We want to bring out a hand-held electronic pipette with twelve channels, for 50 to 1200 µL. It's for lab staff who fill deep 96-well plates all day and get sore thumbs from manual ones. Plan on 6,000 a year. It has to serve one row of a plate, so the outlets sit 9 mm apart. The disposable tips are fixed: they fit a cone 6.8 mm across at its end that widens by 0.07 mm per mm, they seat 9 mm deep, and their collar is 8.4 to 8.8 mm outside.

Keep it under 360 mm long and 350 g. The part over the plate should be no more than 40 mm front to back so people can see the wells, and where the three lower fingers close it should stay within 35 by 55 mm. People slam these onto a rack of tips, so it must take 240 N. Throwing off twelve tips that each grip with 5 N should need no more than 30 N from the thumb. The end with the tips must turn to any angle and stay there. It also has to come off without tools for 20 minutes in the autoclave at 121 °C. The rest only gets wiped with 70% ethanol.

Volume should set in steps of 5 µL or finer, with an error of at most 1.2% at 1200 µL and 6% at 120 µL. A full fill should take no more than 3 s, and a charge should last an eight-hour day with 500 full fill-and-dispense cycles. Users need about ten working modes. It charges on a stand that we'll design to suit it, or from a micro-USB lead with a plug body of 10.6 by 8.5 mm. We're a normal instrument firm: our own assembly and calibration room, and outside suppliers for machining, sheet metal, castings, plastics, rubber, springs, finishing and electronics.

---

**What the brief comes down to**

Three demands pull against each other: 1200 µL on a 9 mm pitch, a short and light body, and a head that survives 121 °C. The load cases are:
- 240 N up through the cones, or 20 N each.
- Tips gripping with 12 × 5 = 60 N in all.
- A hard thumb on the ejector. I take 45 N, half as much again as the 30 N limit.

| Choice | Taken | Rejected, and why |
|---|---|---|
| Cylinders | Barrels offset 5.5 mm, alternately front and back, 10 mm bore | In line: a 1.25 mm wall and 0.2 mm gap leave a 6.3 mm bore and a 38.5 mm stroke |
| Motor | In the handle | In the head: it would go through the autoclave |
| Link to the pistons | Two magnets | A hook: it needs its own release whenever the head comes off |
| Head lock | Catches, released only with the case lowered | Plain bayonet: the twist that swivels the head could also undo it |
| Tip stripper | Stepped underside | Flat: all 60 N at once, before the springs |

**Twelve 10 mm pistons on a 9 mm pitch**

A 10 mm bore has 78.5 mm², so 1200 µL needs 15.3 mm. I give 16.5 mm, which sweeps 1296 µL, and 2.5 mm below zero to blow out the last drop. The stroke counts three times in the length: in the barrel, under the frame's beam and under the motor. The in-line option would add 3 × 23.2 = 70 mm and miss the 360 mm limit.

Each cylinder's waist pinches a 3 mm shelf of the frame by 0.08 mm. An O-ring under each piston's head draws its shoulder up against the piston rail. Neither floats, so a change of direction costs no volume there.

The rail hangs on a central actuator. Its ground guide tube runs in 62 mm of reamed neck with 0.04 mm of play. At the outer channel, 49.5 mm out, that allows 0.04 / 62 × 49.5 = 0.03 mm of tilt either way, or 2.5 µL. A tilt that flips between filling and dispensing would cost 5 µL, 4% of 120 µL, so the weighing must cover the outer channels.

**One motor, kept out of the autoclave**

A linear stepper with 48 steps a turn drives an M4 spindle with 0.7 mm pitch. One step is 0.7 / 48 × 78.5 = 1.15 µL. The thread's lead angle is 3.6°, so it locks itself and holds the pistons without current.

I estimate 3 to 7 N of drag from the greased seals. An allowance of 0.05 bar on twelve pistons adds 4.7 N, so the drive must move about 12 N. With a friction coefficient of 0.2 that takes about 6 N mm, and the motor gives 12. Going down, the magnet carrier pushes the actuator rim on rim. Going up, the magnets pull with 23 N across a 0.6 mm gap.

**A head that turns, stays and comes off**

The frame's neck turns in a coupling ring, 29 mm of which sits in the chassis's tapered socket. Two sprung catches drop into two of four windows, and V-notches in the mouth steer them there. A 25 N wave washer holds the head down on its catches and supplies the friction that keeps its angle.

To remove the head, the user presses the ejector and twists. Eight notches in the lowered case find two pawls on the ring within 45°, and a further 30° cams the catches out. I estimate 400 N mm for that, against 105 to 120 N mm to swivel.

**Sixty newtons of tips, one thumb**

The button drives a rod, a sleeve and then the case with its ejector rail. The rail's underside has six levels 1.4 mm apart, so it strips pair by pair from the middle. I estimate that a tip lets go of its cone within 0.5 mm, then drags on its O-ring with 2.5 N, falling to 1.5 N, and is free after 4 mm. Steps of 0.4 mm would leave all twelve tips on their O-rings when the last pair lets go, and take about 42 N. At 1.4 mm only three pairs are still held. The button travels 14.5 mm and the case 14 mm. The outermost faces end 4.4 mm above the cones' ends, below the O-rings, which reach down to 5 mm. They push their collars 4.6 mm.

**Under the thumb**

A rocker fills and dispenses over two 5 N switches, stiff enough that a brush of the thumb does not work it. Two softkeys use 2.6 N switches. The mode dial turns an absolute encoder with 12 positions, so the mode is known even after a change of cell.

**What each piece is made of**

| Pieces | Material | Process, and what it asks |
|---|---|---|
| Housing, covers, button, case, ejector rail | PP | Injection moulding: thin even walls and draft; slides for the housing, button and case |
| Ejector sleeve | Acetal | Injection moulding |
| Bezel, dial, window, rocker, softkeys | PC | Injection moulding; bezel and dial painted |
| Chassis, frame, piston rail, actuator, neck nut | PPS-GF40 | Injection moulding: ribs instead of lumps; neck reamed afterwards |
| Cylinders (72,000 a year) | PVDF | Injection moulding on a polished core; O-ring groove turned, so no seam crosses it |
| Pistons (72,000), coupling ring, magnet carrier, fixing strip | PEI | Injection moulding |
| Piston seals (72,000); socket cap | EPDM; silicone | Compression moulding |
| Guide tube | 304 stainless | Sawn, ground centreless |
| Spindle, ejector rod | 304 stainless | Headed, with rolled thread or groove |
| Charging contacts | Brass C260 | Headed, gilded |
| Springs | 301 stainless | Coiled, closed ends |
| Board; pads | FR4; foam | Etched and populated; die cut |

Bought: motor, magnets, sensors, switches, encoder, display, 700 mAh cell, RFID tag, O-rings, wave washer, rocker pin and screws.

**From channel to finished pipette**

1. Put seals and O-rings on the pistons and cones, and each piston in its cylinder.
2. Fit ring, nut and washer to the neck. Lay in the rail and screw the actuator to it.
3. Load six channels from each face. Add fixing strip, springs, case and ejector rail.
4. Build motor, sensors, carrier, spindle, sleeve and rod onto the chassis.
5. Build the top cover with its controls, display and board.
6. Fit contacts, chassis and top cover to the housing, then the button, cell, battery cover and socket cap.
7. Push the head in, test for leaks and calibrate by weighing.

**Check against the brief**

| Target | Verdict |
|---|---|
| 50 to 1200 µL | Met: 1296 µL swept |
| 9 mm pitch, given tips | Met as drawn: cones 6.8 mm at the end, widening by 0.07 mm per mm past the 9 mm seat, and 8 mm ejector slots over collars of 8.4 mm or more, with 0.1 mm of play either side of each cone |
| Length 360 mm | Met: about 320 mm |
| Mass 350 g | **Missed: about 370 g, estimated**. Before release, the PP walls of housing, covers and case must lose at least 21 g, or 24 cm³; how thin that makes them, and what it costs in stiffness, has to be worked out |
| Head depth 40 mm | Met: 34.8 mm over the raised fields |
| Grip 35 × 55 mm | Met up to 195 mm above the cones' ends: under 34 × 53 mm, button pressed. Not shown above that: at about 204 mm the pressed button makes it some 56 mm deep. If the middle finger closes there, the finger hook must sit lower |
| 240 N onto tips | To be tested. Frame: 120 N × 57 mm on the two 3 × 10 mm legs beside the neck's bore gives about 70 MPa, against roughly 180 for PPS-GF40 |
| Ejection 30 N | Not shown: about 27 N before friction in the guides. The last pair lets go with 10 N, the two pairs before it drag with 4.3 and 3.2 N, and the springs add about 9.5 N. The rod pushes 21.5 mm in front of the head's axis and so presses its guides sideways. That friction has to be worked out; if it tops 3 N, the springs must be softer. Trials with tips must confirm it |
| Turns and stays; off without tools | Layout allows both; torques to be tested |
| 121 °C, 20 minutes | Head materials chosen for it; repeated cycles to be tested |
| Ethanol wiping | To be tested |
| 5 µL steps | Met: 1.15 µL |
| Error 1.2% and 6% | To be tested by weighing |
| Fill in 3 s | To be tested: 1,048 steps, planned at 520 a second, take 2 s |
| 500 cycles a charge | To be tested. 9.3 kJ less 2.9 kJ for the display, at 7.5 J a cycle, gives about 850 |
| About ten modes | Met: 12 |
| Micro-USB plug | Opening met: 11.5 × 8.8 mm. The socket on the board is not drawn |
| Charging stand | To be tested with the stand: a gilded contact, 7 mm across, in each side of the handle |

The lighter PP walls are not in the model yet.

Weak spots that I accept:
- The ejector's travel is long. The collars sit 2.4 mm below the rail in the middle and 9.4 mm at the ends, and each tip stays put for that part of the push.
- Releasing the head can take 75° of turning in all.
- Each waist has 0.1 mm either side in its slot, so a cone can stand that far off its place, and two neighbours 0.2 mm off pitch, before moulding tolerances.
- Play in the motor's nut remains. It is the same for all channels, and the firmware must take it out with a reverse stroke.
- The cones are not sprung, so seating all twelve tips evenly depends on a flat rack.

design.py (build123d, millimetres) builds the pieces and their assembly, and ends with product, the parts list, where each made piece names the folder of its shop programs. Its other words: bodies: what moves as one, the first standing still; joins: how the copies of a body hold; joints: a tree, each at 0 in the pose drawn; flexible: thin and springy; stops: copies that meet at the end of a range; couples: gears, screws, belts and cables; followers: pushed along until they touch; springs: their two ends; cables: drawn only; order: each copy with the way it comes from, and how far; show: about six seconds of the product at work; stands: false if it is held, hung or bolted down; limbs: a latch, tab or flap that bends as part of its piece; yearly: how many are made in a year; spec: the ratings, loads, sizes and flows of such a product; turn: leaves its place by turning. Part 1 of 2:

FILE: design.py
"""Electronic 12-channel pipette, 50 to 1200 µL. The cones end on z = 0 and the spindle runs on the z axis."""
from functools import cache
from math import cos, hypot, pi, radians, sin, sqrt, tan

from build123d import *


DRAFT, WALL, PLAY, FIT, PRESS, GLUE_GAP = 0.6, 1.8, 0.2, 0.08, 0.08, 0.1
SLOPE = tan(radians(DRAFT))
PILOT, SCREW_HOLE, BOSS_D, HEAD_ROOM = 1.75, 2.5, 4.8, 4.8  # for tapping screws 2.2

# Channels
CHANNELS, PITCH = 12, 9  # pitch 9, a row of a 96-well plate
CONE_D, CONE_TAPER, SHANK_D = 6.8, 0.07, 7.6  # tip cone 1000
ORING_Z, ORING_BORE, CORD, GLAND = 5.5, 5.5, 1, 1.3
BORE, BARREL_D, OFFSET, WAIST_D = 10, 12.5, 5.5, 6
SHELF_Z, BARREL_Z, BORE_Z, BARREL_TOP = 22.5, 25.5, 27.5, 54.5
STROKE, BLOW_OUT, LEAD = 16.5, 2.5, 0.7
PISTON_Z, SEAL_Z, SEAL_TOP, NOSE_D, HUB_D, STEM_D, STEM_NECK = 30.5, 2.4, 3.6, 7, 5.2, 4, 2.5
RAIL_Z, RAIL_T, RAIL_H, STUD_D, STUD_L = 58, 2, 10, 5, 10
STEM_CORD, STEM_GLAND, NEST = 1.5, 1.25, 0.3  # the piston's O-ring, free and squeezed, and its nest in the rail
NEST_Z = RAIL_Z + RAIL_T - NEST
GUIDE_D, GUIDE_BORE, GUIDE_L = 7.96, 7, 87
MAGNET_Z, MAGNET_D, MAGNET_H, CUP_D, CUP_LIP = 163, 10, 5, 12.6, 0.5
CHANNEL_AT = [((k - (CHANNELS - 1) / 2) * PITCH, 180 * (k % 2)) for k in range(CHANNELS)]
CHANNEL_PLACES = [Pos(x, 0) * Rot(0, 0, turn) for x, turn in CHANNEL_AT]

# Frame and coupling
POST_IN, POST_OUT, FRAME_Y, CHORD = 56, 58.5, 7, 2.5
HAUNCH, HAUNCH_X = 4.5, (21, 41)  # the beam deepens toward its posts as the rail's rib falls
BEAM_Z = RAIL_Z + RAIL_H + STROKE
STRIP_Z, CATCH_Z, BARB = 20, 32, 0.6
NECK_D, NECK_BORE, THREAD_D, THREAD_PITCH = 11.5, 8, 11, 0.75
RING_Z, RING_TOP, RING_D, SKIRT_D, SKIRT_TOP = 94.5, 141.5, 15.6, 17.1, 111
MOUTH_Z, LEDGE_Z, CROWN_H, WINDOWS = 112.5, 148.5, 8, 4  # the head's socket
NUT_D, WAVE_BORE, WAVE_H = 15, 11.4, 0.8
NUT_TOP = LEDGE_Z - WAVE_H
NECK_TOP = NUT_TOP - 1.2
LUG_Z, LUG_H, LUG_W, LUG_R, LUG_FLANK, LUG_ROOT, TWIST = 125, 5, 4.6, 8.8, 45, 138.2, 30
TONGUE_W, SLIT, PAWL_R, PAWL_W, PAWL_ROOT, NOTCHES = 6, 1, 9.55, 1.6, 109.5, 8

# Case
CASE_X, CASE_Y, FACE_R, CASE_CORNER, CASE_WALL, CASE_DRAFT = 62.8, 16.5, 600, 5, 1.6, 0.8
CASE_TOP, TOP_R, SEAM_Z, SEAM_R, STRIPPER_Z = 111.5, 700, 25.5, 1200, 18
SHIELD_H, SHIELD = 0.9, [(SEAM_Z - 1, 14), (66, 8.5), (CASE_TOP + 1, 6)]  # the raised field: height, half width
SPRING_X, SPRING_Z, SPRING_L, PEG_H = 48, BEAM_Z + CHORD, 20.5, 3
STEP_Z, STEP_H, STEP_B = 18.4, 1.4, 10.6  # the ejector rail's steps, one for each pair of tips, going down from the outermost
HOOK_X, HOOK_W, HOOK_Z = 60.7, 6, 22.5

# Ejector and drive
EJECT, SLEEVE_GAP = 14.5, 0.5  # pushes the last collars past the O-rings; the gap lets the head overtravel to latch
CASE_TRAVEL = EJECT - SLEEVE_GAP + 0.3
ROD_Y, ROD_D, ROD_Z, ROD_L, ROD_SEAT, GROOVE_D, GROOVE_Z = -21.5, 3.5, 134, 92, 7, 2.8, (88.3, 90)
SLEEVE_D, ARM_Z, BUTTON_Z = 22, 132, 219
FOOT_AT, FOOT_Z, LEG_D, FOOT_WELL = [(-8.7, -14), (8.7, -14)], 117.5, 6.4, 6.2  # for tapping screws 2.9
SOCKET_Z, SOCKET_D, TUBE_D, PLATE_Z = 135, 22, 19.3, 192
MOTOR_Z, MOTOR_D, MOTOR_H, MOTOR_PILOT, MOTOR_SCREW_X = 195, 20, 16, 7, 6
SPINDLE_Z, SPINDLE_D, SPINDLE_L, KNURL_D, KNURL_L = 175, 4, 32, 3, 5.5
KEY_T, HOME_Y, EJECT_X, EJECT_Y, TAG_AT = 2, -10.3, 4.4, -18.6, (5.7, -15)
SENSOR_B, SENSOR_T, SENSOR_SINK = 5.6, 2.6, 0.7
EAR_X, EAR_Z, STEADY_Y = 6.5, 212.5, (-28.2, 13.4)

# Handle: height, half width, front, back, and how full the front and the back are. The loft runs past both ends and is trimmed.
ROWS = [(64, 13.4, -24.5, 13.6, 0, 1), (86, 13.7, -25.5, 13.9, 0, 1), (108, 14, -26.5, 14.2, 0, 1), (130, 14.3, -27.5, 14.5, 0, 1),
        (152, 14.6, -28.5, 14.8, 0, 1), (174, 14.9, -29.5, 15.1, 0.1, 0.9), (195, 15.3, -30.5, 15.8, 0.45, 0.6), (215, 16.3, -31.5, 18.5, 0.85, 0.1),
        (233, 19.3, -34, 26, 1, 0.1), (250, 21.8, -30, 38, 0.9, 0.4), (267, 22.2, -20, 52, 0.7, 0.7), (284, 22, -10, 64.5, 0.5, 0.8),
        (302, 21.5, 0, 72.5, 0.6, 0.8), (322, 20.5, 10, 78, 0.7, 0.8), (342, 19, 20, 83, 0.7, 0.8)]
GRIP_Z, CREASE_Y, CREASE_R, EDGE_R = 113, -13, 100, 2.8  # the grip's back runs straight to its foot, for the core's draft
NOSE_ROWS = [(196, 16.6, -33.5, 0.4), (234, 17.6, -43, 0.8)]  # height, half width, front, fullness
NOSE_Y, NOSE_FLAT, NOSE_WALL, APRON_T = -18.2, 9.5, 1.4, 1.6
FINGER_AT, FINGER_R, FINGER_ARC, FINGER_W, FINGER_T = (0, 24, 200), 34, 40, 17, 4.2

# Control panel, in its own frame: x across, v up the display, w out of it
LEAN = 30
PANEL = Plane((0, 13, 268.5), x_dir=(1, 0, 0), z_dir=(0, -cos(radians(LEAN)), sin(radians(LEAN))))
PANEL_SIDE = Plane(PANEL.origin, x_dir=PANEL.y_dir, z_dir=(1, 0, 0))
CROWN_R, BEND_V, BEND_R, BEND_ARC, CREASE_W, RIM_W = 120, -17, 60, 31, -14, -13.5
COVER_SEAM = [(-75, 20.5), (-21, -11), (-20.3, RIM_W), (80, RIM_W)]
BEZEL_X, BEZEL_V, BEZEL_W, TRAY_W = 13.7, -11.7, -3, -4.6
WINDOW_V, WINDOW_L, WINDOW_W, LEDGE = 17, 34, -1.85, 1.3
PEG_D, STAKE_D, STAKE_H = 2, 3.6, 1
BEZEL_PEGS = [(x, v) for x in (-10.5, 10.5) for v in (-7.5, 47.5)]
DIAL_V, DIAL_D, DIAL_RIBS, DIAL_HUB, SHAFT_D, SHAFT_FLAT, SHAFT_TOP = 46.3, 21.5, 18, 6.6, 4, 1.3, 1.5
KEY_X, KEY_V, KEY_L, KEY_B, KEY_FOOT, CLICK = 15.2, -22.2, 10, 5.6, TRAY_W - 1.3, 0.3
ROCKER_V, ROCKER_ARM, ROCK, PIN_D, PIN_L = -30, 9, 2, 2, 12
ROCKER_EDGE = [(14.3, -14.8), (13.5, -6), (10.3, -1.5), (10.3, 13.3)]  # x, and v from the pivot
ROCKER_ROWS = [(-15, 1.6, 0.9), (-24, 1.9, 1.3), (-31, 3.6, 2.5), (-36.5, 7.4, 4.5), (-41, 9.2, 6.2), (-46, 8.8, 7.9)]  # v, and w in the middle and at the sides
BOARD_W, BOARD_T, SWITCH_H, BOARD_END = -9.5, 1.6, 2.5, 57.5
USB_B, USB_LOW, USB_HIGH, CAP_V = 11.5, -16.9, -8.1, 61  # takes a micro-USB plug's body, 10.6 x 8.5
PIVOT_W = BOARD_W + SWITCH_H
BOARD_SCREWS = [(-9, -36.5), (9, -36.5), (-12, 53), (12, 53)]
COVER_SCREWS = [(-10, 42), (10, 42)]
SWITCH_AT = [(-KEY_X, KEY_V), (KEY_X, KEY_V), (0, ROCKER_V + ROCKER_ARM), (0, ROCKER_V - ROCKER_ARM)]
DISPLAY, PAD, CELL, CELL_V = (30, 40, 2.9), (22, 30, 3), (25, 35, 8), 21
BAY_W, BAY_WALL, BAY_B, BAY_Z, BAY_H = -16.5, 1.5, 26.5, 276.5, 56
LID_SCREWS, LEAD_HOLE = [(33, 253.5), (62, 299)], (8.5, 259)  # y and z, x and z
CONTACT_X, CONTACT_Y, CONTACT_Z, CONTACT_D, CONTACT_SHANK, CONTACT_L = 20.3, 50.3, 291, 7, 3.5, 4

CUT, KEEP = Mode.SUBTRACT, Mode.INTERSECT
STANDING = (Align.CENTER, Align.CENTER, Align.MIN)


# Features, each added to the part that is being built

def turned(profile, mode=Mode.ADD):
    """A profile of (radius, z) revolved about Z."""
    with BuildSketch(Plane.XZ) as section:
        Polygon(*profile, align=None)
    revolve(section.sketch, Axis.Z, mode=mode)


def slab(plane, outline, thickness, mode=Mode.ADD):
    """An outline extruded evenly to both sides of its plane."""
    with BuildSketch(plane) as section:
        Polygon(*outline, align=None)
    extrude(section.sketch, thickness / 2, both=True, mode=mode)


def posts(places, d, start, end, mode=Mode.ADD, taper=DRAFT, plane=Plane.XY):
    """Round posts or holes, d across at start, that narrow toward end."""
    with BuildSketch(plane.offset(start)) as section:
        with Locations(*places):
            Circle(d / 2)
    extrude(section.sketch, end - start, taper=taper, mode=mode)


def blocks(places, size, start, end, mode=Mode.ADD, taper=DRAFT, plane=Plane.XY):
    """Rectangular ribs or pockets, of that size at start, that narrow toward end."""
    with BuildSketch(plane.offset(start)) as section:
        with Locations(*places):
            Rectangle(*size)
    extrude(section.sketch, end - start, taper=taper, mode=mode)


def pair(x, y=0):
    return [(-x, y), (x, y)]


def mirrored(half):
    return [*half, *[(-x, y) for x, y in reversed(half)]]


MIDDLE = [(0, 0)]
BOTH_ENDS = (Plane.XZ, Plane.XZ.rotated((0, 0, 180)))


# Head

def make_cylinder(grooved=True):
    """A tip cone under an offset barrel: turned about, neighbours interleave and their cones form one row. Its waist pinches the frame's shelf."""
    radius = lambda z: (CONE_D + CONE_TAPER * z) / 2
    low, high, shank = ORING_Z - GLAND / 2, ORING_Z + GLAND / 2, SHANK_D / 2
    under, over = SHELF_Z + PRESS / 2, BARREL_Z - PRESS / 2
    with BuildPart() as cylinder:
        turned([(0, 0), (CONE_D / 2 - 0.2, 0), (radius(0.2), 0.2), (shank, (SHANK_D - CONE_D) / CONE_TAPER), (shank, under), (WAIST_D / 2, under),
                (WAIST_D / 2, over), (shank, over), (shank, BORE_Z), (0, BORE_Z)])
        posts([(0, OFFSET)], BARREL_D, over, BARREL_TOP, taper=0)
        posts([(0, OFFSET)], BORE, BARREL_TOP, BORE_Z, CUT, taper=0)
        posts([(0, OFFSET)], BORE + 0.7, BARREL_TOP, BARREL_TOP - 1.2, CUT, taper=20)  # lead-in for the seal
        posts(MIDDLE, 3.5, 0, BARREL_Z, CUT)  # air passage
        posts([(0, OFFSET - BORE / 2 + 1)], 1.8, BORE_Z, BARREL_Z, CUT)
        if grooved:
            turned([(ORING_BORE / 2, low), (shank, low), (shank, high), (ORING_BORE / 2, high)], CUT)
    return cylinder.part


def make_piston():
    """An O-ring under its head draws its shoulder up against the rail."""
    neck, head, land = RAIL_Z - PISTON_Z, NEST_Z + STEM_GLAND - PISTON_Z, (BORE - PLAY) / 2
    rim = STEM_NECK / 2 + STEM_CORD
    with BuildPart() as piston:
        turned([(0, 0), (NOSE_D / 2 - 0.5, 0), (NOSE_D / 2, 0.6), (NOSE_D / 2, SEAL_Z), (HUB_D / 2, SEAL_Z), (HUB_D / 2, SEAL_TOP), (land, SEAL_TOP), (land, SEAL_TOP + 1.4),
                (STEM_D / 2, SEAL_TOP + 2), (STEM_D / 2, neck), (STEM_NECK / 2, neck), (STEM_NECK / 2, head), (rim, head), (rim, head + 1.3), (0, head + 1.3)])
        posts(MIDDLE, 2.6, 0, SEAL_TOP, CUT)
    return piston.part


def make_piston_seal():
    """50 Shore A, greased, and drawn free: the lip stands 0.3 over the bore, a collar hugs the piston's seamless nose by 0.2, and the groove squeezes a bead by 0.25."""
    lip, hub, collar, root = BORE / 2 + 0.3, HUB_D / 2, NOSE_D / 2 - 0.2, 1.6
    with BuildPart() as seal:
        turned([(hub, SEAL_Z), (collar, SEAL_Z), (collar, root), (4.05, root), (lip - 0.85, 0), (lip, 0), (lip, 0.3), (4.7, root + 0.2), (4.65, SEAL_TOP),
                (hub + 0.7, SEAL_TOP), (hub + 0.35, SEAL_TOP + 0.25), (hub, SEAL_TOP)])
    return seal.part


def make_piston_rail():
    """Each piston's neck is pushed into a slot until its O-ring drops into a nest. A fork on one of the frame's posts keeps it from turning."""
    end, edge, seat, top = POST_IN - 2, 9.5, (STEM_NECK + PLAY) / 2, RAIL_H - 0.5
    with BuildPart() as rail:
        blocks(MIDDLE, (2 * end - 1, 3), RAIL_T, top)
        slab(Plane.XZ, mirrored([(end, 0), (end, top - HAUNCH), (HAUNCH_X[1], top - HAUNCH), (HAUNCH_X[0], top)]), edge, KEEP)
        with BuildSketch():
            RectangleRounded(2 * end, 2 * edge, 1)
            with Locations(*[(end, side * (edge - 1.2)) for side in (-1, 1)]):
                RectangleRounded(7.4, 2.4, 0.5)
            with Locations(*CHANNEL_PLACES):
                with Locations((0, OFFSET)):
                    Circle(seat, mode=CUT)
                Polygon(*mirrored([(seat, OFFSET), (seat + 0.1, edge)]), align=None, mode=CUT)
        extrude(amount=RAIL_T)
        posts([place * Pos(0, OFFSET) for place in CHANNEL_PLACES], STEM_NECK + 2 * STEM_CORD, RAIL_T, RAIL_T - NEST, CUT, taper=30)
        posts(MIDDLE, NECK_BORE + 0.4, 0, RAIL_H)
        blocks(MIDDLE, (3 * STUD_D, 3.4), RAIL_T, RAIL_H)
        posts(MIDDLE, STUD_D, 0, RAIL_H, CUT, taper=0)  # M5
    return rail.part


def make_actuator():
    """A cross-ribbed rod with an M5 stud for the rail. Its cup is moulded round the magnet, with a lip over it."""
    top, radius = MAGNET_Z - RAIL_Z - RAIL_H, (GUIDE_BORE - GLUE_GAP) / 2
    floor = top - CUP_LIP - MAGNET_H
    with BuildPart() as actuator:
        with BuildSketch():
            Rectangle(NECK_BORE, 2)
            Rectangle(2, NECK_BORE)
            Circle(radius, mode=KEEP)
        extrude(amount=floor - 1)
        turned([(0, -STUD_L), (STUD_D / 2, -STUD_L), (STUD_D / 2, 0), (radius, 0), (radius, 1.5), (0, 2)])
        turned([(0, floor - 2.5), (CUP_D / 2, floor - 1.2), (CUP_D / 2, top), (MAGNET_D / 2 - 0.8, top), (MAGNET_D / 2 - 0.8, top - CUP_LIP),
                (MAGNET_D / 2, top - CUP_LIP), (MAGNET_D / 2, floor), (0, floor)])
        posts(MIDDLE, 2, -STUD_L, 0, CUT)
    return actuator.part


def make_guide_tube():
    """Ground to run in the reamed neck, where it keeps the piston rail level."""
    with BuildPart() as tube:
        turned([(GUIDE_BORE / 2, 0), (GUIDE_D / 2, 0), (GUIDE_D / 2, GUIDE_L), (GUIDE_BORE / 2, GUIDE_L)])
    return tube.part


def make_magnet():
    with BuildPart() as magnet:
        Cylinder(MAGNET_D / 2, MAGNET_H, align=STANDING)
    return magnet.part


@cache
def channel_seat():
    """The room that one cylinder takes in the frame, open to its face."""
    with BuildPart() as seat:
        for d, start in ((WAIST_D + PLAY, SHELF_Z - 1), (SHANK_D + PLAY, BARREL_Z)):
            with BuildSketch(Plane.XY.offset(start)):
                Circle(d / 2)
                Polygon(*mirrored([(d / 2, 0), (d / 2 + 0.2, 10)]), align=None)
            extrude(amount=BORE_Z + PLAY - start)
        posts([(0, OFFSET)], BARREL_D + PLAY, BARREL_Z, RAIL_Z, taper=0)
    return seat.part


def flared(d, z):
    """The radius at z of one of the coupling's matching tapers, which is d across at the ring's top."""
    return d / 2 + SLOPE * (RING_TOP - z)


def make_frame():
    """A fluted plate for the cylinders, two posts, and a trussed beam under the neck. Plate and beam stop the piston rail."""
    inner, outer = HAUNCH_X
    with BuildPart() as frame:
        with BuildSketch(Plane.XZ):
            Polygon(*mirrored([(POST_OUT, SHELF_Z), (POST_OUT, CATCH_Z - PLAY), (POST_OUT - 0.8, CATCH_Z - PLAY), (POST_OUT - 0.8, CATCH_Z + 3), (POST_OUT, CATCH_Z + 3),
                               (POST_OUT, SPRING_Z), (SPRING_X - 4, SPRING_Z), (SPRING_X - 7, RING_Z - 3), (10, RING_Z)]), align=None)
            with BuildSketch(mode=CUT) as window:
                Polygon(*mirrored([(POST_IN, BARREL_Z), (POST_IN, BEAM_Z - HAUNCH), (outer, BEAM_Z - HAUNCH), (inner, BEAM_Z)]), align=None)
                fillet(window.vertices().group_by(Axis.Y)[1], 2)
            for x, rise, height in ((10, 2.3, 4.6), (17.5, 2, 4), (25, 1.5, 3.8), (32, 0, 4.6), (39, -1.5, 4), (46.5, -3.5, 2), (53.5, -3.5, 2)):
                with Locations(*pair(x, SPRING_Z + rise)):
                    RectangleRounded(4.6, height, 0.9, mode=CUT)
        extrude(amount=FRAME_Y, both=True, taper=DRAFT)
        with BuildSketch(Plane.XZ):
            Polygon(*mirrored([(POST_IN + 1, BARREL_Z - 1), (POST_IN + 1, RAIL_Z - BLOW_OUT)]), align=None)
            with Locations(*pair(SPRING_X, SPRING_Z + PEG_H - 2)):  # spring pegs
                Rectangle(2, 4)
        extrude(amount=3, both=True, taper=DRAFT)
        with Locations(*CHANNEL_PLACES):
            add(channel_seat(), mode=CUT)
        root, crest = flared(NECK_D, RING_Z), THREAD_D / 2
        waist = [(flared(NECK_D, z) - depth, z) for z, depth in ((LUG_Z - 3, 0), (LUG_Z - 1, 0.35), (LUG_ROOT - 3, 0))]  # room behind the catches
        turned([(0, BEAM_Z + 1), (root, BEAM_Z + 1), (root, RING_Z), *waist, (NECK_D / 2, RING_TOP - PLAY), (crest, RING_TOP), (crest, NECK_TOP), (0, NECK_TOP)])  # M11 x 0.75
        posts(MIDDLE, NECK_BORE, NECK_TOP, BEAM_Z - 1, CUT, taper=0)
    return frame.part


def make_fixing_strip():
    """Holds the cones in line, in slots that let it grow in the autoclave; four catches hook into the frame's posts."""
    inner = POST_OUT + 0.1
    with BuildPart() as strip:
        with BuildSketch(Plane.XY.offset(STRIP_Z)):
            Rectangle(2 * (inner + 1.3), 2 * FRAME_Y + 3)
            with Locations(*CHANNEL_PLACES):
                SlotOverall(SHANK_D + 0.5, SHANK_D + 0.1, mode=CUT)
            with Locations(*pair(inner + 1)):  # room for the case's hooks
                Rectangle(2, HOOK_W + 1, mode=CUT)
            with Locations(*pair(inner - 0.75)):  # windows under the barbs
                Rectangle(1.5, 2 * FRAME_Y - 1, mode=CUT)
        extrude(amount=SHELF_Z - STRIP_Z)
        for y in (-6, 6):
            blocks(pair(inner + 0.65, y), (1.3, 5), SHELF_Z, CATCH_Z + 2.5)
        for plane in BOTH_ENDS:
            for y in (-5, 5):
                slab(plane.offset(y), [(POST_OUT - BARB, CATCH_Z), (inner + 0.3, CATCH_Z), (inner + 0.3, CATCH_Z + 2.5), (POST_OUT - BARB, CATCH_Z + 0.7)], 2.6)
    return strip.part


def case_plan(inset, z):
    """The head's outline: bowed faces and rounded ends."""
    with BuildSketch(Plane.XY.offset(z)) as plan:
        Rectangle(2 * (CASE_X - inset), 3 * CASE_Y)
        for side in (-1, 1):
            with Locations((0, side * (FACE_R - CASE_Y))):
                Circle(FACE_R - inset, mode=KEEP)
        fillet(plan.vertices(), CASE_CORNER - inset)
    return plan.sketch


def vault(centre, radius, mode):
    """Trims to a wide arc across the head."""
    with Locations((0, 0, centre)):
        Cylinder(radius, 3 * CASE_Y, rotation=(90, 0, 0), mode=mode)


@cache
def case_body(inset=0.0):
    with BuildPart() as body:
        extrude(case_plan(inset, SEAM_Z - 1), CASE_TOP, dir=(0, 0, 1), taper=CASE_DRAFT)
        vault(CASE_TOP + PLAY - TOP_R, TOP_R - inset, KEEP)
        fillet(body.faces().sort_by(Axis.Z)[-1].edges(), 2.5 - inset)
    return body.part


def make_case():
    ceiling, seat, stop = CASE_TOP - CASE_WALL, SPRING_Z + SPRING_L, SPRING_Z + PEG_H + CASE_TRAVEL
    with BuildPart() as shield:
        for z, half in SHIELD:
            face = CASE_Y - tan(radians(CASE_DRAFT)) * (z - SEAM_Z)
            with BuildSketch(Plane.XY.offset(z)):
                Polygon(*mirrored([(half - 1, -face - 1.2), (half + 2.6, 0.7 - face), (half + 2.6, -CASE_Y / 2)]), align=None)
        loft()
        add(Pos(0, -SHIELD_H, -0.1) * case_body(), mode=KEEP)
        mirror(about=Plane.XZ)
    with BuildPart() as case:
        add([case_body(), shield.part])
        add(case_body(CASE_WALL), mode=CUT)
        vault(SEAM_Z + SEAM_R, SEAM_R, KEEP)
        posts(MIDDLE, SLEEVE_D + 0.6, CASE_TOP + 1, CASE_TOP, CUT)  # flat seat for the ejector sleeve
        posts(MIDDLE, SLEEVE_D + 1, ceiling + 0.5, ceiling - 0.8)
        posts(MIDDLE, SKIRT_D + 2 * PLAY, CASE_TOP, ceiling - 1, CUT, taper=0)
        notches = [Rot(0, 0, 360 * (k + 0.5) / NOTCHES) for k in range(NOTCHES // 2)]  # for the coupling ring's pawls
        blocks(notches, (PAWL_W + 0.6, 2 * (PAWL_R + PLAY)), CASE_TOP, ceiling - 1, CUT, taper=0)
        posts(pair(SPRING_X), 8.5, seat + 1.5, seat)
        posts(pair(SPRING_X), 6, seat, stop)
        posts(pair(SPRING_X), 3.8, stop, seat + 0.5, CUT)
        for plane in BOTH_ENDS:  # a rib down each end runs out as a hook
            rise = SLOPE * (ceiling - STRIP_Z)
            with BuildPart():
                slab(plane, [(HOOK_X - 1.1, STRIP_Z + 0.3), (HOOK_X - 0.6, STRIP_Z + 0.3), (HOOK_X + BARB, HOOK_Z - 0.4), (HOOK_X + BARB, HOOK_Z), (HOOK_X, HOOK_Z),
                             (HOOK_X, SEAM_Z + 1.8), (HOOK_X + 1.2, SEAM_Z + 1.8), (HOOK_X - 0.2, seat + 0.3), (HOOK_X - 1.1 - rise, seat + 0.3)], 2 * HOOK_W)
                blocks(MIDDLE, (2 * CASE_X, HOOK_W + 2 * rise), ceiling, STRIP_Z, KEEP)
    return case.part


def make_ejector_rail():
    """Its slots, narrower than the collar of a tip 1000, strip the tips pair by pair from the middle. A 1 mm pin frees each hook through the floor."""
    top, low = SEAM_Z + 2, STEP_Z - CHANNELS // 2 * STEP_H
    with BuildPart() as rail:
        extrude(case_plan(0.1, top), top - STRIPPER_Z, dir=(0, 0, -1), taper=2)
        extrude(case_plan(1.85, top), top - STRIP_Z, dir=(0, 0, -1), taper=2, mode=CUT)
        vault(SEAM_Z + SEAM_R, SEAM_R, CUT)
        chamfer(rail.faces().sort_by(Axis.Z)[-1].outer_wire().edges(), 0.4)
        blocks(MIDDLE, (CHANNELS * PITCH + 2, STEP_B), STRIPPER_Z, STEP_Z, CUT, taper=0)
        for k in range(1, CHANNELS // 2):
            blocks(MIDDLE, ((CHANNELS - 2 * k) * PITCH - 2, STEP_B), STRIP_Z, STEP_Z - k * STEP_H, taper=0)
        with BuildSketch(Plane.XY.offset(low)):
            for x, _ in CHANNEL_AT:
                growth = 0.012 * x  # against the frame, at 121 C
                with Locations((x - growth / 2, 0)):
                    SlotCenterToCenter(abs(growth), SHANK_D + 2 * PLAY)
        extrude(amount=STRIP_Z + 1 - low, taper=DRAFT / 2, mode=CUT)
        blocks(pair(HOOK_X + 0.15), (1.2, HOOK_W + 0.6), STRIPPER_Z, HOOK_Z + PLAY, CUT)
        for side in (-1, 1):  # tongues that line it up with the case
            blocks(pair(3 * PITCH, side * 13.5), (5, 2.2), STRIP_Z, SEAM_Z)
            blocks(pair(3 * PITCH, side * 13.2), (4.6, 1.2), SEAM_Z, SEAM_Z + 2.5)
    return rail.part


def ring_room():
    """The coupling ring's bore, with a groove behind its tongues on either side."""
    with BuildPart() as room:
        turned([(0, RING_Z), (7.45, RING_Z), (7.3, PAWL_ROOT), (6.9, SKIRT_TOP), (6.6, LUG_Z), (5.95, LUG_ROOT), (0, LUG_ROOT)])
        blocks(MIDDLE, (TONGUE_W + 2 * SLIT - PLAY, RING_D), RING_Z, LUG_ROOT, KEEP)
        posts(MIDDLE, 2 * flared(NECK_D + FIT, RING_Z), RING_Z, RING_TOP)
    return room.part


def make_coupling_ring():
    """The neck swivels in it. Two sprung catches snap into the socket's windows, and a twist cams them out by their flanks.
    Two sprung pawls give way under the lowered case, and take the twist only once it has brought a notch round to them."""
    foot, half, skirt = RING_Z + PLAY, LUG_W / 2, SKIRT_D / 2
    with BuildPart() as ring:
        turned([(0, foot), (skirt, foot), (skirt, SKIRT_TOP), (flared(RING_D, SKIRT_TOP + 0.5), SKIRT_TOP + 0.5), (RING_D / 2, RING_TOP - 0.3), (NUT_D / 2, RING_TOP), (0, RING_TOP)])
        add(ring_room(), mode=CUT)
        for plane in BOTH_ENDS:
            for low, high in ((RING_Z, PAWL_ROOT), (LUG_Z - SLIT, LUG_ROOT)):
                blocks(pair((TONGUE_W + SLIT) / 2, (low + high) / 2), (SLIT, high - low), 0, PAWL_R, CUT, 0, plane)
            blocks([(0, LUG_Z - SLIT / 2)], (TONGUE_W, SLIT), 0, PAWL_R, CUT, 0, plane)
            side = Plane((0, 0, 0), x_dir=plane.z_dir, z_dir=-plane.x_dir)
            slab(side, [(skirt - 0.2, foot), (PAWL_R, foot), (PAWL_R, foot + 2.3), (skirt - 0.2, foot + 5.8)], PAWL_W)
            with BuildPart():
                with BuildSketch(plane.offset(LUG_R - 1.25)):
                    Polygon(*mirrored([(half, LUG_Z - 1), (half, LUG_Z + 1), (0.3, LUG_Z + LUG_H)]), align=None)
                with BuildSketch(plane.offset(LUG_R)):
                    crest = half - 1.25 / tan(radians(LUG_FLANK))
                    Polygon(*mirrored([(crest, LUG_Z - 1), (crest, LUG_Z + 1), (0.1, LUG_Z + 1.3)]), align=None)
                loft(ruled=True)
                turned([(0, LUG_Z), (LUG_R - 0.75, LUG_Z), (LUG_R, LUG_Z + 0.06), (LUG_R - 0.1, LUG_ROOT), (0, LUG_ROOT)], KEEP)  # its underside follows its swing
    return ring.part


def make_neck_nut():
    """Bottoms on the neck's end and bears on the coupling ring. Its spigot keeps the wave washer behind a bead."""
    spigot, bore = (WAVE_BORE - PLAY) / 2, NECK_BORE / 2 + PLAY
    with BuildPart() as nut:
        turned([(THREAD_D / 2, RING_TOP), (NUT_D / 2 - 0.1, RING_TOP), (NUT_D / 2, NUT_TOP), (spigot, NUT_TOP), (spigot, NUT_TOP + 1.7), (spigot + 0.3, NUT_TOP + 2),
                (spigot - 0.2, NUT_TOP + 2.8), (bore, NUT_TOP + 2.8), (bore + 0.05, NECK_TOP), (THREAD_D / 2, NECK_TOP)])
        blocks(pair(NUT_D / 2), (1, NUT_D), RING_TOP, NECK_TOP, CUT)  # 14 across flats
    return nut.part


def make_o_ring(bore, cord):
    with BuildPart() as ring:
        Torus((bore + cord) / 2, cord / 2)
    return ring.part


def make_wave_washer():
    """Presses the whole head down onto its catches. Drawn flat, at its fitted height."""
    with BuildPart() as washer:
        turned([(WAVE_BORE / 2, 0), (NUT_D / 2, 0), (NUT_D / 2, WAVE_H), (WAVE_BORE / 2, WAVE_H)])
        blocks([(NUT_D / 2, 0)], (NUT_D / 2, 1), 0, WAVE_H, CUT, taper=0)
    return washer.part


def coil(outer, wire, length):
    with BuildPart() as spring:
        turned([(outer / 2 - wire, 0), (outer / 2, 0), (outer / 2, length), (outer / 2 - wire, length)])
    return spring.part


CASE_SPRING, EJECTOR_SPRING = (7.5, 0.45, SPRING_L), (5.2, 0.35, BUTTON_Z - MOTOR_Z)  # outside, wire, fitted length


def make_case_spring():
    return coil(*CASE_SPRING)


def make_ejector_spring():
    return coil(*EJECTOR_SPRING)


# Drive and ejector

@cache
def socket_room():
    """The socket's bore up to its shoulder. V-notches in its mouth steer the catches toward the windows."""
    mouth = flared(RING_D + FIT, MOUTH_Z)
    with BuildPart() as room:
        for plane in (Plane.XZ, Plane.YZ):
            slab(plane, mirrored([(mouth / sqrt(2) - 0.1, MOUTH_Z), (0.2, MOUTH_Z + CROWN_H)]), TUBE_D + 1)
        posts(MIDDLE, 2 * mouth, MOUTH_Z, LEDGE_Z)
        posts(MIDDLE, CUP_D + 0.5, LEDGE_Z, LEDGE_Z + CHORD)
    return room.part


def make_chassis():
    """The head's socket on two legs, a half tube with the key slot, the motor's plate, and two guides for the ejector rod."""
    radius, apron = SOCKET_D / 2, NOSE_Y + APRON_T
    with BuildPart() as chassis:
        for z in (LEDGE_Z, PLATE_Z):
            blocks([(0, z + CHORD / 2)], (SOCKET_D + 2, CHORD), 0, 30, plane=Plane.XZ)
        slab(Plane.XY.offset(MAGNET_Z), mirrored([(3, ROD_Y - 3.5), (9.8, -17), (radius, 0)]), ROD_L, KEEP)
        posts(MIDDLE, SOCKET_D, SOCKET_Z, LEDGE_Z + 2, taper=0)
        posts(MIDDLE, TUBE_D, SOCKET_Z, MOUTH_Z)
        with BuildSketch(Plane.XY.offset(LEDGE_Z)):
            Circle(radius)
            split(bisect_by=Plane.XZ, keep=Keep.BOTTOM)
        extrude(amount=PLATE_Z + CHORD - LEDGE_Z)
        posts(MIDDLE, MOTOR_D, MOTOR_Z - 1, MOTOR_Z, taper=0)
        posts([(0, ROD_Y)], 6, MOTOR_Z - 1, MOTOR_Z, taper=0)
        for y in STEADY_Y:  # noses that steady it in the grip
            blocks([(0, PLATE_Z + 1.2)], (4, 1.8), -0.75 * y, -y, plane=Plane.XZ)
        for x, y in FOOT_AT:  # legs
            posts([(x, y)], LEG_D, SOCKET_Z + PLAY, FOOT_Z)
            blocks([(x, (SOCKET_Z + LEDGE_Z + 1) / 2)], (4.4, LEDGE_Z - SOCKET_Z + 1), 0.5, 3 - y, plane=Plane.XZ)
            blocks([(x, LEDGE_Z - 5.5)], (1.6, 10), 3.1 - y, 7, CUT, plane=Plane.XZ)
        blocks(pair(EAR_X, apron + 2.5), (5, 5.4), PLATE_Z + 1, EAR_Z + 2.5)  # ears for the top cover
        posts(pair(EAR_X, EAR_Z), PILOT + 0.1, -apron - 6, -apron, CUT, 0, Plane.XZ)
        add(socket_room(), mode=CUT)
        posts(MIDDLE, CUP_D + 4, LEDGE_Z + CHORD, PLATE_Z, CUT, taper=0)
        for k in range(WINDOWS):
            blocks([(0, LUG_Z + LUG_H / 2)], (LUG_W, LUG_H), 7, radius, CUT, 0, Plane.XZ.rotated((0, 0, 360 * k / WINDOWS)))
        for x, y, z in ((0, HOME_Y, LEDGE_Z + CHORD), (EJECT_X, EJECT_Y, LEDGE_Z)):  # channels that place the sensors
            blocks([(x, z)], (SENSOR_B + GLUE_GAP, 2 * SENSOR_SINK), -y - SENSOR_T / 2, 30, CUT, -DRAFT, Plane.XZ)
        blocks([(0, radius - 1)], (KEY_T + PLAY, 5), MAGNET_Z - BLOW_OUT - 0.5, MAGNET_Z + STROKE + 7, CUT, taper=0)
        posts(MIDDLE, MOTOR_PILOT + 0.1, MOTOR_Z, PLATE_Z, CUT, taper=0)
        posts(pair(MOTOR_SCREW_X), 2.2, MOTOR_Z, PLATE_Z, CUT, taper=0)
        posts([(0, ROD_Y)], ROD_D + PLAY, MOTOR_Z, LEDGE_Z, CUT, taper=0)
        posts(FOOT_AT, 2.4, FOOT_Z, FOOT_Z + 14, CUT)
    return chassis.part


def make_motor():
    with BuildPart() as motor:
        turned([(2.5, -1.5), (MOTOR_PILOT / 2, -1.5), (MOTOR_PILOT / 2, 0), (MOTOR_D / 2, 0), (MOTOR_D / 2, MOTOR_H), (2.5, MOTOR_H),
                (2.5, MOTOR_H - 0.95), (4.05, MOTOR_H - 0.95), (4.05, 0.95), (2.5, 0.95)])
        posts(pair(MOTOR_SCREW_X), 2, 0, 4, CUT, taper=0)  # M2
    return motor.part


def make_motor_rotor():
    with BuildPart() as rotor:
        turned([(SPINDLE_D / 2, 1), (4, 1), (4, MOTOR_H - 1), (SPINDLE_D / 2, MOTOR_H - 1)])
    return rotor.part


def make_spindle():
    """M4, with a knurled end that is bonded into the magnet carrier."""
    with BuildPart() as spindle:
        turned([(0, -KNURL_L), (KNURL_D / 2 - 0.3, -KNURL_L), (KNURL_D / 2, 0.3 - KNURL_L), (KNURL_D / 2, 0), (SPINDLE_D / 2, 0.5),
                (SPINDLE_D / 2, SPINDLE_L - 0.5), (SPINDLE_D / 2 - 0.5, SPINDLE_L), (0, SPINDLE_L)])
    return spindle.part


def make_magnet_carrier():
    """Its rear fin keys the spindle against turning; its front fin is the home sensor's flag."""
    top = SPINDLE_Z - MAGNET_Z
    with BuildPart() as carrier:
        turned([(0, 0), (CUP_D / 2, 0), (CUP_D / 2, 6.6), (3.4, 7), (3.4, top), (0, top)])
        slab(Plane.YZ, [(SOCKET_D / 2 - PLAY, 0.3), (SOCKET_D / 2 - PLAY, 5.5), (HOME_Y - 1.3, 5.5), (HOME_Y - 1.3, -8.6), (HOME_Y + 1.3, -8.6), (HOME_Y + 1.3, 0.3)], KEY_T)
        posts(MIDDLE, MAGNET_D + 0.16, 0, MAGNET_H + GLUE_GAP, CUT)
        posts(MIDDLE, KNURL_D + GLUE_GAP, top, top - KNURL_L, CUT, taper=0)
    return carrier.part


def make_optical_sensor():
    with BuildPart() as sensor:
        slab(Plane.XZ, mirrored([(SENSOR_B / 2, 0), (SENSOR_B / 2, 4.8), (1.5, 4.8), (1.5, 1)]), SENSOR_T)
    return sensor.part


def make_rfid_tag():
    with BuildPart() as tag:
        Cylinder(2.5, 1, align=STANDING)
    return tag.part


def make_ejector_sleeve():
    """Bears on the case at any swivel angle. Its arm takes the rod and carries the ejector sensor's flag."""
    with BuildPart() as sleeve:
        posts(MIDDLE, SLEEVE_D, ARM_Z, CASE_TOP + SLEEVE_GAP)
        posts(MIDDLE, SLEEVE_D, ARM_Z, SOCKET_Z)
        slab(Plane.XY.offset((ARM_Z + SOCKET_Z) / 2), mirrored([(2, ROD_Y - 2), (5.3, EJECT_Y - 1.6), (5.3, -8)]), SOCKET_Z - ARM_Z)
        posts([(0, ROD_Y)], ROD_D + 3, ARM_Z, ROD_Z + ROD_SEAT)
        blocks([(EJECT_X, EJECT_Y)], (1.6, 2.8), SOCKET_Z, LEDGE_Z - 1.5)
        posts(MIDDLE, TUBE_D + 0.5, SOCKET_Z, CASE_TOP, CUT)
        posts([(0, ROD_Y)], ROD_D - PRESS, ROD_Z + ROD_SEAT, ROD_Z, CUT, taper=0)
    return sleeve.part


def make_ejector_rod():
    """Knurled where it is pressed into the sleeve, and grooved for the button's barb."""
    low, high = GROOVE_Z
    with BuildPart() as rod:
        Cylinder(ROD_D / 2, ROD_L, align=STANDING)
        chamfer(rod.edges().filter_by(GeomType.CIRCLE), 0.3)
        turned([(GROOVE_D / 2, low), (ROD_D, low), (ROD_D, high), (GROOVE_D / 2, high)], CUT)
    return rod.part


# Handle

def crease(z):
    """The y of the handle's widest line: upright along the grip, then bending over to run with the display."""
    lean, at = radians(LEAN), PANEL.from_local_coords((0, 0, CREASE_W))
    start = at.Z - (at.Y - CREASE_Y) / tan(lean) - CREASE_R * tan(lean / 2)
    rise = min(max(z - start, 0), CREASE_R * sin(lean))
    return CREASE_Y + CREASE_R - sqrt(CREASE_R**2 - rise**2) + max(z - start - rise, 0) * tan(lean)


def arch(z, half, y, crown, full):
    """Half a section, from its widest line at y to its crown. full: 0 is an ellipse, 1 a rounded square. The sides lean in for draft."""
    rise = 0.63 + 0.37 * full
    side = [(half, 0), (half - 0.04 * rise * abs(crown - y), rise), (half * (1 + full) / 2, 1.6 - rise / 2)]
    return Edge.make_bezier(*[(x, y + k * (crown - y), z) for x, k in mirrored(side)])


@cache
def over_deck(drop=0.0):
    """The room over the crowned control face, which runs down past the display and curves out to the ejector button."""
    with BuildPart() as room:
        with BuildLine(PANEL_SIDE):
            Line((90, 0), (BEND_V, 0))
            bend = JernArc((BEND_V, 0), (-1, 0), BEND_R, -BEND_ARC)
            Line(bend @ 1, bend @ 1 + (bend % 1) * 35)
        with BuildSketch(Plane(PANEL.from_local_coords((0, 90, -drop)), x_dir=(1, 0, 0), z_dir=-PANEL.y_dir)):
            Rectangle(60, 80)
            with Locations((0, -CROWN_R)):
                Circle(CROWN_R, mode=CUT)
        sweep()
    return room.part


@cache
def handle(inset=0.0):
    """The handle's outer body or, with an inset, the room inside a wall of that thickness."""
    sections = []
    for k, (z, half, front, back, full_front, full_back) in enumerate(ROWS):
        below, above = ROWS[max(k - 1, 0)], ROWS[min(k + 1, len(ROWS) - 1)]
        side, fore, aft = (inset * hypot(1, (above[i] - below[i]) / (above[0] - below[0])) for i in (1, 2, 3))
        sections.append(Face(Wire([arch(z, half - side, crease(z), front + fore, full_front), arch(z, half - side, crease(z), back - aft, full_back)])))
    with BuildPart() as body:
        loft(sections)
        add(over_deck(inset), mode=CUT)
        with BuildSketch(PANEL_SIDE):
            with BuildLine():
                end = ThreePointArc((56.5 - inset, 4), (62.5 - inset, -14), (64 - inset, -42))
                Polyline(end @ 1, (100, -42), (100, 4), end @ 0)
            make_face()
        extrude(amount=30, both=True, mode=CUT)
        lofted = body.faces().filter_by(GeomType.BSPLINE).edges()
        trimmed = body.faces().filter_by(lambda f: f.geom_type in (GeomType.CYLINDER, GeomType.TORUS)).edges()
        fillet([e for e in trimmed if e in lofted or e.center().Z > CONTACT_Z], EDGE_R - inset)
        slab(Plane.YZ, [(-31, 0), (20, 0), (20, GRIP_Z + inset), (-19, GRIP_Z + inset), (-31, GRIP_Z + 3.5 + inset)], 40, CUT)
    return body.part


def on_panel(shape):
    """A body of the handle in the control panel's frame."""
    return shape.moved(PANEL.location.inverse())


@cache
def over_seam():
    with BuildPart() as room:
        slab(PANEL_SIDE, [*COVER_SEAM, (80, 40), (-75, 40)], 60)
    return room.part


@cache
def nose_room(grow=0.0):
    """What lies in front of the ejector button's rear edge."""
    with BuildPart() as room:
        slab(Plane.XY.offset(BUTTON_Z), mirrored([(NOSE_FLAT + 20, -50), (NOSE_FLAT + 20, NOSE_Y + grow - 12), (NOSE_FLAT, NOSE_Y + grow)]), 60)
    return room.part


def skirt_edge(lift=0.0):
    """The plane of the button's lower edge, which rises toward the back."""
    return Plane((0, -22.5, 209.5 + lift), x_dir=(1, 0, 0), z_dir=(0, -sin(radians(39)), cos(radians(39))))


@cache
def bay(grow=0.0):
    """The cell's bay, open to the back."""
    with BuildPart() as room:
        with BuildSketch(Plane.XZ.offset(-80)):
            with Locations((0, BAY_Z)):
                RectangleRounded(BAY_B + 2 * grow, BAY_H + 2 * grow, 6 + grow)
        extrude(amount=70, taper=DRAFT)
        split(bisect_by=PANEL.offset(BAY_W + grow), keep=Keep.BOTTOM)
    return room.part


def finger_hook():
    tip = Plane(FINGER_AT, x_dir=(1, 0, 0), z_dir=(0, -cos(radians(FINGER_ARC)), sin(radians(FINGER_ARC))))
    with BuildPart() as hook:
        with BuildSketch(tip) as section:
            with Locations((0, FINGER_R)):
                Ellipse(FINGER_W / 2, FINGER_T / 2)
        revolve(axis=Axis(FINGER_AT, (1, 0, 0)), revolution_arc=FINGER_ARC + 4)
        revolve(section.sketch.split(Plane.YZ), Axis(FINGER_AT, -tip.y_dir), -180)
    return hook.part


def make_housing():
    """Grip, finger hook and the back of the display end, in one piece."""
    with BuildPart() as fittings:
        add(bay(BAY_WALL))
        posts(FOOT_AT, LEG_D + 3, GRIP_Z, FOOT_Z)
        blocks([(0, ROD_Y)], (1.6, 18), GRIP_Z, ARM_Z - EJECT)  # the ejector's stop
        blocks(pair(CONTACT_X - 0.5, CONTACT_Z), (4.8, CONTACT_D + 1), -CONTACT_Y - 12, 3.3 - CONTACT_Y, plane=Plane.XZ)  # seats for the contacts' shanks
        add(handle(WALL / 2), mode=KEEP)
    with BuildPart() as housing:
        add([handle(), finger_hook()])
        add([handle(WALL), over_seam()], mode=CUT)
        add(nose_room().split(skirt_edge(1)), mode=CUT)
        add(fittings.part)
        add(bay(), mode=CUT)
        for y, z in LID_SCREWS:
            with BuildPart():
                posts([(0, z)], BOSS_D + 0.6, 20 - y, -y, plane=Plane.XZ)
                split(bisect_by=PANEL.offset(BAY_W + 0.5), keep=Keep.BOTTOM)
            posts([(0, z)], PILOT + 0.1, -y, 18 - y, CUT, plane=Plane.XZ)
        with BuildSketch(Plane.XZ.offset(-20)):  # slots for the top cover's slanting screws, and a window that the cell's socket stands through
            with Locations(*[(x, PANEL.from_local_coords((x, v, BAY_W + BAY_WALL / 2)).Z) for x, v in COVER_SCREWS]):
                SlotOverall(SCREW_HOLE + 0.5, SCREW_HOLE, rotation=90)
            with Locations(LEAD_HOLE):
                RectangleRounded(7.4, 11, 1.5)
        extrude(amount=-32, mode=CUT)
        blocks([(0, BOARD_END + 4)], (USB_B, 8), RIM_W + 0.5, USB_LOW, CUT, plane=PANEL)
        posts(MIDDLE, SLEEVE_D + 0.3, GRIP_Z, GRIP_Z + WALL + 0.1, CUT, taper=0)
        posts(FOOT_AT, FOOT_WELL, GRIP_Z, FOOT_Z - 2, CUT)
        posts(FOOT_AT, 3.2, GRIP_Z, FOOT_Z, CUT, taper=0)
        for side in (-1, 1):
            posts([(CONTACT_Y, CONTACT_Z)], CONTACT_D + PLAY, side * (CONTACT_X + 3), side * CONTACT_X, CUT, plane=Plane.YZ)
            posts([(CONTACT_Y, CONTACT_Z)], CONTACT_SHANK - PRESS, side * CONTACT_X, side * (CONTACT_X - CONTACT_L), CUT, 0, Plane.YZ)
    return housing.part


def make_battery_cover():
    """Two screw wells seat on the bay's bosses, and two ribs hold the cell on its pad"""
    back = BAY_W - 2 - CELL[2]
    with BuildPart() as fittings:
        blocks(pair(7, BAY_Z - 3), (1.4, 24), -75, -30, plane=Plane.XZ, taper=0.5)
        split(bisect_by=PANEL.offset(back), keep=Keep.BOTTOM)
        for y, z in LID_SCREWS:
            posts([(0, z)], HEAD_ROOM + 2.6, -y - 14, -y, plane=Plane.XZ)
        add(handle(WALL / 2), mode=KEEP)
    with BuildPart() as cover:
        add(handle())
        add(bay(-PLAY), mode=KEEP)
        add(handle(WALL), mode=CUT)
        add(fittings.part)
        for y, z in LID_SCREWS:
            posts([(0, z)], HEAD_ROOM + 0.3, -y - 14, -y - 1.5, CUT, plane=Plane.XZ)
            posts([(0, z)], SCREW_HOLE, -y - 2, -y, CUT, 0, Plane.XZ)
    return cover.part


def make_socket_cap():
    """A soft bung, flush in the opening over the power socket and drawn 0.15 into its sides"""
    high, low, lean = USB_HIGH + 0.15, USB_LOW - 0.15, 1.9
    with BuildPart() as cap:
        for start, end, width in ((CAP_V - 2, CAP_V, USB_B + 0.3), (CAP_V - 2.8, CAP_V - 1.9, USB_B + 1.2)):
            slab(Plane.YZ, [(start, high), (end, high), (end + lean, low), (start + lean, low)], width)
        blocks([(0, CAP_V + 1)], (6, 3.4), high - 1.5, high - 2.7, CUT, taper=0)  # nail nick
    return cap.part


def rocker_outline(grow=0.0):
    with BuildSketch() as outline:
        Polygon(*mirrored([(x, ROCKER_V + v) for x, v in ROCKER_EDGE]), align=None)
        fillet(outline.vertices(), 2)
        if grow:
            offset(amount=grow)
    return outline.sketch


def ovals(places, grow, start, end, mode=Mode.ADD):
    """The softkey's outline, grown all round."""
    with BuildSketch(Plane.XY.offset(start)) as section:
        with Locations(*places):
            SlotOverall(KEY_L + 2 * grow, KEY_B + 2 * grow, rotation=90)
    extrude(section.sketch, end - start, taper=DRAFT, mode=mode)

def make_top_cover():
    """Carries the controls, the display and the board. An apron shuts the handle behind the ejector button."""
    keys, display = pair(KEY_X, KEY_V), [(0, WINDOW_V)]
    with BuildPart() as apron:
        add(nose_room(APRON_T))
        add(nose_room(), mode=CUT)
        slab(Plane.XZ, mirrored([(2.2, EAR_Z - 1), (2.8, EAR_Z - 3), (11, EAR_Z - 3), (14.5, EAR_Z + 25)]), 80, KEEP)  # notched to pass the lowered rod
    with BuildPart() as fittings:
        add(on_panel(apron.part))
        blocks([(0, BEZEL_V + 40)], (2 * BEZEL_X + 3.4, 83.4), 0, TRAY_W)
        blocks(display, (DISPLAY[0] + 2.8, DISPLAY[1] + 2.8), 0, TRAY_W - 2)
        blocks(display, (DISPLAY[0] + PLAY, DISPLAY[1] + PLAY), TRAY_W - 2, TRAY_W, CUT)
        ovals(keys, 1.5, 1, TRAY_W)
        blocks(pair(KEY_X + 3, KEY_V), (6, KEY_L + 2), 1, TRAY_W)
        posts(BOARD_SCREWS, BOSS_D, 5, BOARD_W)
        posts(COVER_SCREWS, BOSS_D, BEZEL_W, BAY_W + BAY_WALL)
        blocks(pair(PIN_L / 2 - 1, ROCKER_V), (1.6, 5.4), 3, BOARD_W)  # forks for the rocker's pin
        blocks([(0, ROCKER_V)], (PIN_L + 1, PIN_D + 0.15), BOARD_W, PIVOT_W + PIN_D / 2 + PLAY, CUT)
        for v in (5, 30):  # tongues that line it up with the housing
            blocks(pair(20, v), (3.4, 1.4), 0, RIM_W)
            blocks(pair(19.2, v), (1.3, 1.1), RIM_W, RIM_W - 1.5)
        add(on_panel(handle(WALL / 2)), mode=KEEP)
    with BuildPart() as cover:
        add(on_panel(handle()))
        add(on_panel(over_seam()), mode=KEEP)
        add([on_panel(handle(WALL)), on_panel(nose_room())], mode=CUT)
        add(fittings.part)
        blocks([(0, BEZEL_V + 40)], (2 * BEZEL_X + PLAY, 80 + PLAY), 1, BEZEL_W, CUT)
        blocks(display, (2 * (BEZEL_X - LEDGE), WINDOW_L - 2 * LEDGE), BEZEL_W, TRAY_W, CUT)
        posts([(0, DIAL_V)], DIAL_HUB + 0.6, BEZEL_W, TRAY_W, CUT)
        posts(BEZEL_PEGS, PEG_D + 0.15, BEZEL_W, TRAY_W, CUT, taper=0)
        ovals(keys, PLAY, TRAY_W, 2, CUT)
        with BuildPart(mode=CUT):
            for v in (0.1, -0.6):  # the rocker's ends swing along the deck
                extrude(Pos(0, v) * rocker_outline(0.4), 12, both=True)
            add(on_panel(over_deck(0.7)), mode=KEEP)
            with BuildPart(mode=CUT):  # a rim leads drops round the slot
                blocks([(0, ROCKER_V)], (6.6, 2 * ROCKER_ARM + 6), BEZEL_W, 9)
                add(on_panel(over_deck(0.2)), mode=CUT)
        blocks([(0, ROCKER_V)], (4, 2 * ROCKER_ARM + 3.8), 8, BEZEL_W, CUT)
        posts(BOARD_SCREWS[:2], PILOT, BOARD_W, -0.5, CUT)
        posts(BOARD_SCREWS[2:], PILOT, BOARD_W, BEZEL_W - 1, CUT)
        posts(COVER_SCREWS, PILOT, BAY_W + BAY_WALL, TRAY_W, CUT)
        blocks([(0, BOARD_END + 4)], (USB_B, 8), RIM_W, USB_HIGH, CUT)
        with BuildPart(mode=CUT):
            for x in (-EAR_X, EAR_X):
                v, w = tuple(PANEL.to_local_coords(Vector(x, NOSE_Y + APRON_T / 2, EAR_Z)))[1:]
                with BuildSketch(Plane.XY.offset(w)):
                    with Locations((x, v)):
                        SlotOverall(SCREW_HOLE + 0.5, SCREW_HOLE, rotation=90)
            extrude(amount=3, both=True)
    return cover.part


@cache
def nose(inset=0.0):
    with BuildPart() as body:
        arches = [arch(z, half - inset, -8, front + inset, full) for z, half, front, full in NOSE_ROWS]
        loft([Face(Wire([a, Edge.make_line(a @ 1, a @ 0)])) for a in arches])
        add(over_deck(inset), mode=CUT)
        split(bisect_by=Plane.XZ.offset(-NOSE_Y))
        fillet([e for e in body.faces().filter_by(GeomType.BSPLINE).edges() if e.center().Z > BUTTON_Z - 2], EDGE_R - inset)
    return body.part


def make_ejector_button():
    """Clips onto the rod, and pulls off to bare the two screws behind it."""
    barb, top, back = ROD_Z + GROOVE_Z[1], ROD_Z + ROD_L, ROD_Y + ROD_D / 2
    with BuildPart() as boss:
        blocks([(0, BUTTON_Z + 8)], (ROD_D + 3.4, 16.4), 40, 0.5 - NOSE_Y, plane=Plane.XZ)
        add(nose(NOSE_WALL / 2), mode=KEEP)
    with BuildPart() as button:
        add(nose())
        add(nose(NOSE_WALL), mode=CUT)
        add(nose_room(-0.3), mode=KEEP)
        split(bisect_by=skirt_edge())
        add(boss.part)
        posts([(0, ROD_Y)], ROD_D + 0.04, BUTTON_Z - 1, top, CUT, taper=0)
        slab(Plane.YZ, [(back + 0.1, barb - 1.7), (back + 0.1, barb), (back - 0.35, barb), (back - 0.35, barb - 0.6)], 2.4)
        blocks([(0, back + 1.5)], (2.4, 4), barb, top, CUT, taper=0)
        blocks([(0, ROD_Y - 6.5)], (7.6, 6), BUTTON_Z - 1, BUTTON_Z + 1.4, CUT)  # clears the housing's rim
        blocks([(0, ROD_Y - 5.5)], (3, 5), BUTTON_Z - 1, BUTTON_Z + 4, CUT)
    return button.part


def make_bezel(staked=True):
    """Four pegs pass through the top cover and are heat-staked under it."""
    with BuildPart() as bezel:
        blocks([(0, BEZEL_V + 40)], (2 * BEZEL_X, 80), BEZEL_W, 1)
        add(on_panel(handle()), mode=KEEP)
        blocks([(0, WINDOW_V)], (3 * BEZEL_X, WINDOW_L + PLAY), 1, WINDOW_W, CUT)
        blocks([(0, WINDOW_V)], (2 * (BEZEL_X - LEDGE), WINDOW_L - 2 * LEDGE), WINDOW_W, BEZEL_W, CUT)
        posts([(0, DIAL_V)], DIAL_HUB + 0.5, 1, BEZEL_W, CUT)
        posts(BEZEL_PEGS, PEG_D, BEZEL_W, TRAY_W, taper=0)
        end = STAKE_D if staked else PEG_D
        posts(BEZEL_PEGS, end, TRAY_W, TRAY_W - STAKE_H * (STAKE_D / end)**2)
    return bezel.part


def make_window():
    with BuildPart() as window:
        blocks([(0, WINDOW_V)], (2 * BEZEL_X, WINDOW_L), WINDOW_W, 1)
        add(on_panel(over_deck()), mode=CUT)
    return window.part


def make_rocker():
    """A dished plate with a thumb roll. Its blade rests on two switches, and its hub on the board between them."""
    hub = SWITCH_H - 0.03
    with BuildPart() as rocker:
        for x, column in ((-15, 2), (0, 1), (15, 2)):
            with BuildSketch(Plane.YZ.offset(x)):
                with BuildLine():
                    top = Spline(*[(row[0], row[column]) for row in ROCKER_ROWS])
                    Polyline(top @ 1, (ROCKER_ROWS[-1][0], BEZEL_W), (ROCKER_ROWS[0][0], BEZEL_W), top @ 0)
                make_face()
        loft()
        extrude(rocker_outline(), 12, both=True, mode=KEEP)
        fillet(rocker.faces().sort_by(Axis.Z)[-1].edges(), 0.7)
        add(on_panel(over_deck(-0.3)), mode=KEEP)
        with BuildPart():
            blocks([(0, ROCKER_V)], (1.6, 2 * ROCKER_ARM + 1.6), 6, PIVOT_W)
            blocks([(0, ROCKER_V)], (3.6, 2 * hub + 0.3), 6, PIVOT_W)
            posts([(ROCKER_V, PIVOT_W)], 2 * hub, -1.6, 1.6, taper=0, plane=Plane.YZ)
            add(on_panel(over_deck(-0.9)), mode=CUT)
        posts([(ROCKER_V, PIVOT_W)], PIN_D + GLUE_GAP, -3, 3, CUT, 0, Plane.YZ)
    return rocker.part
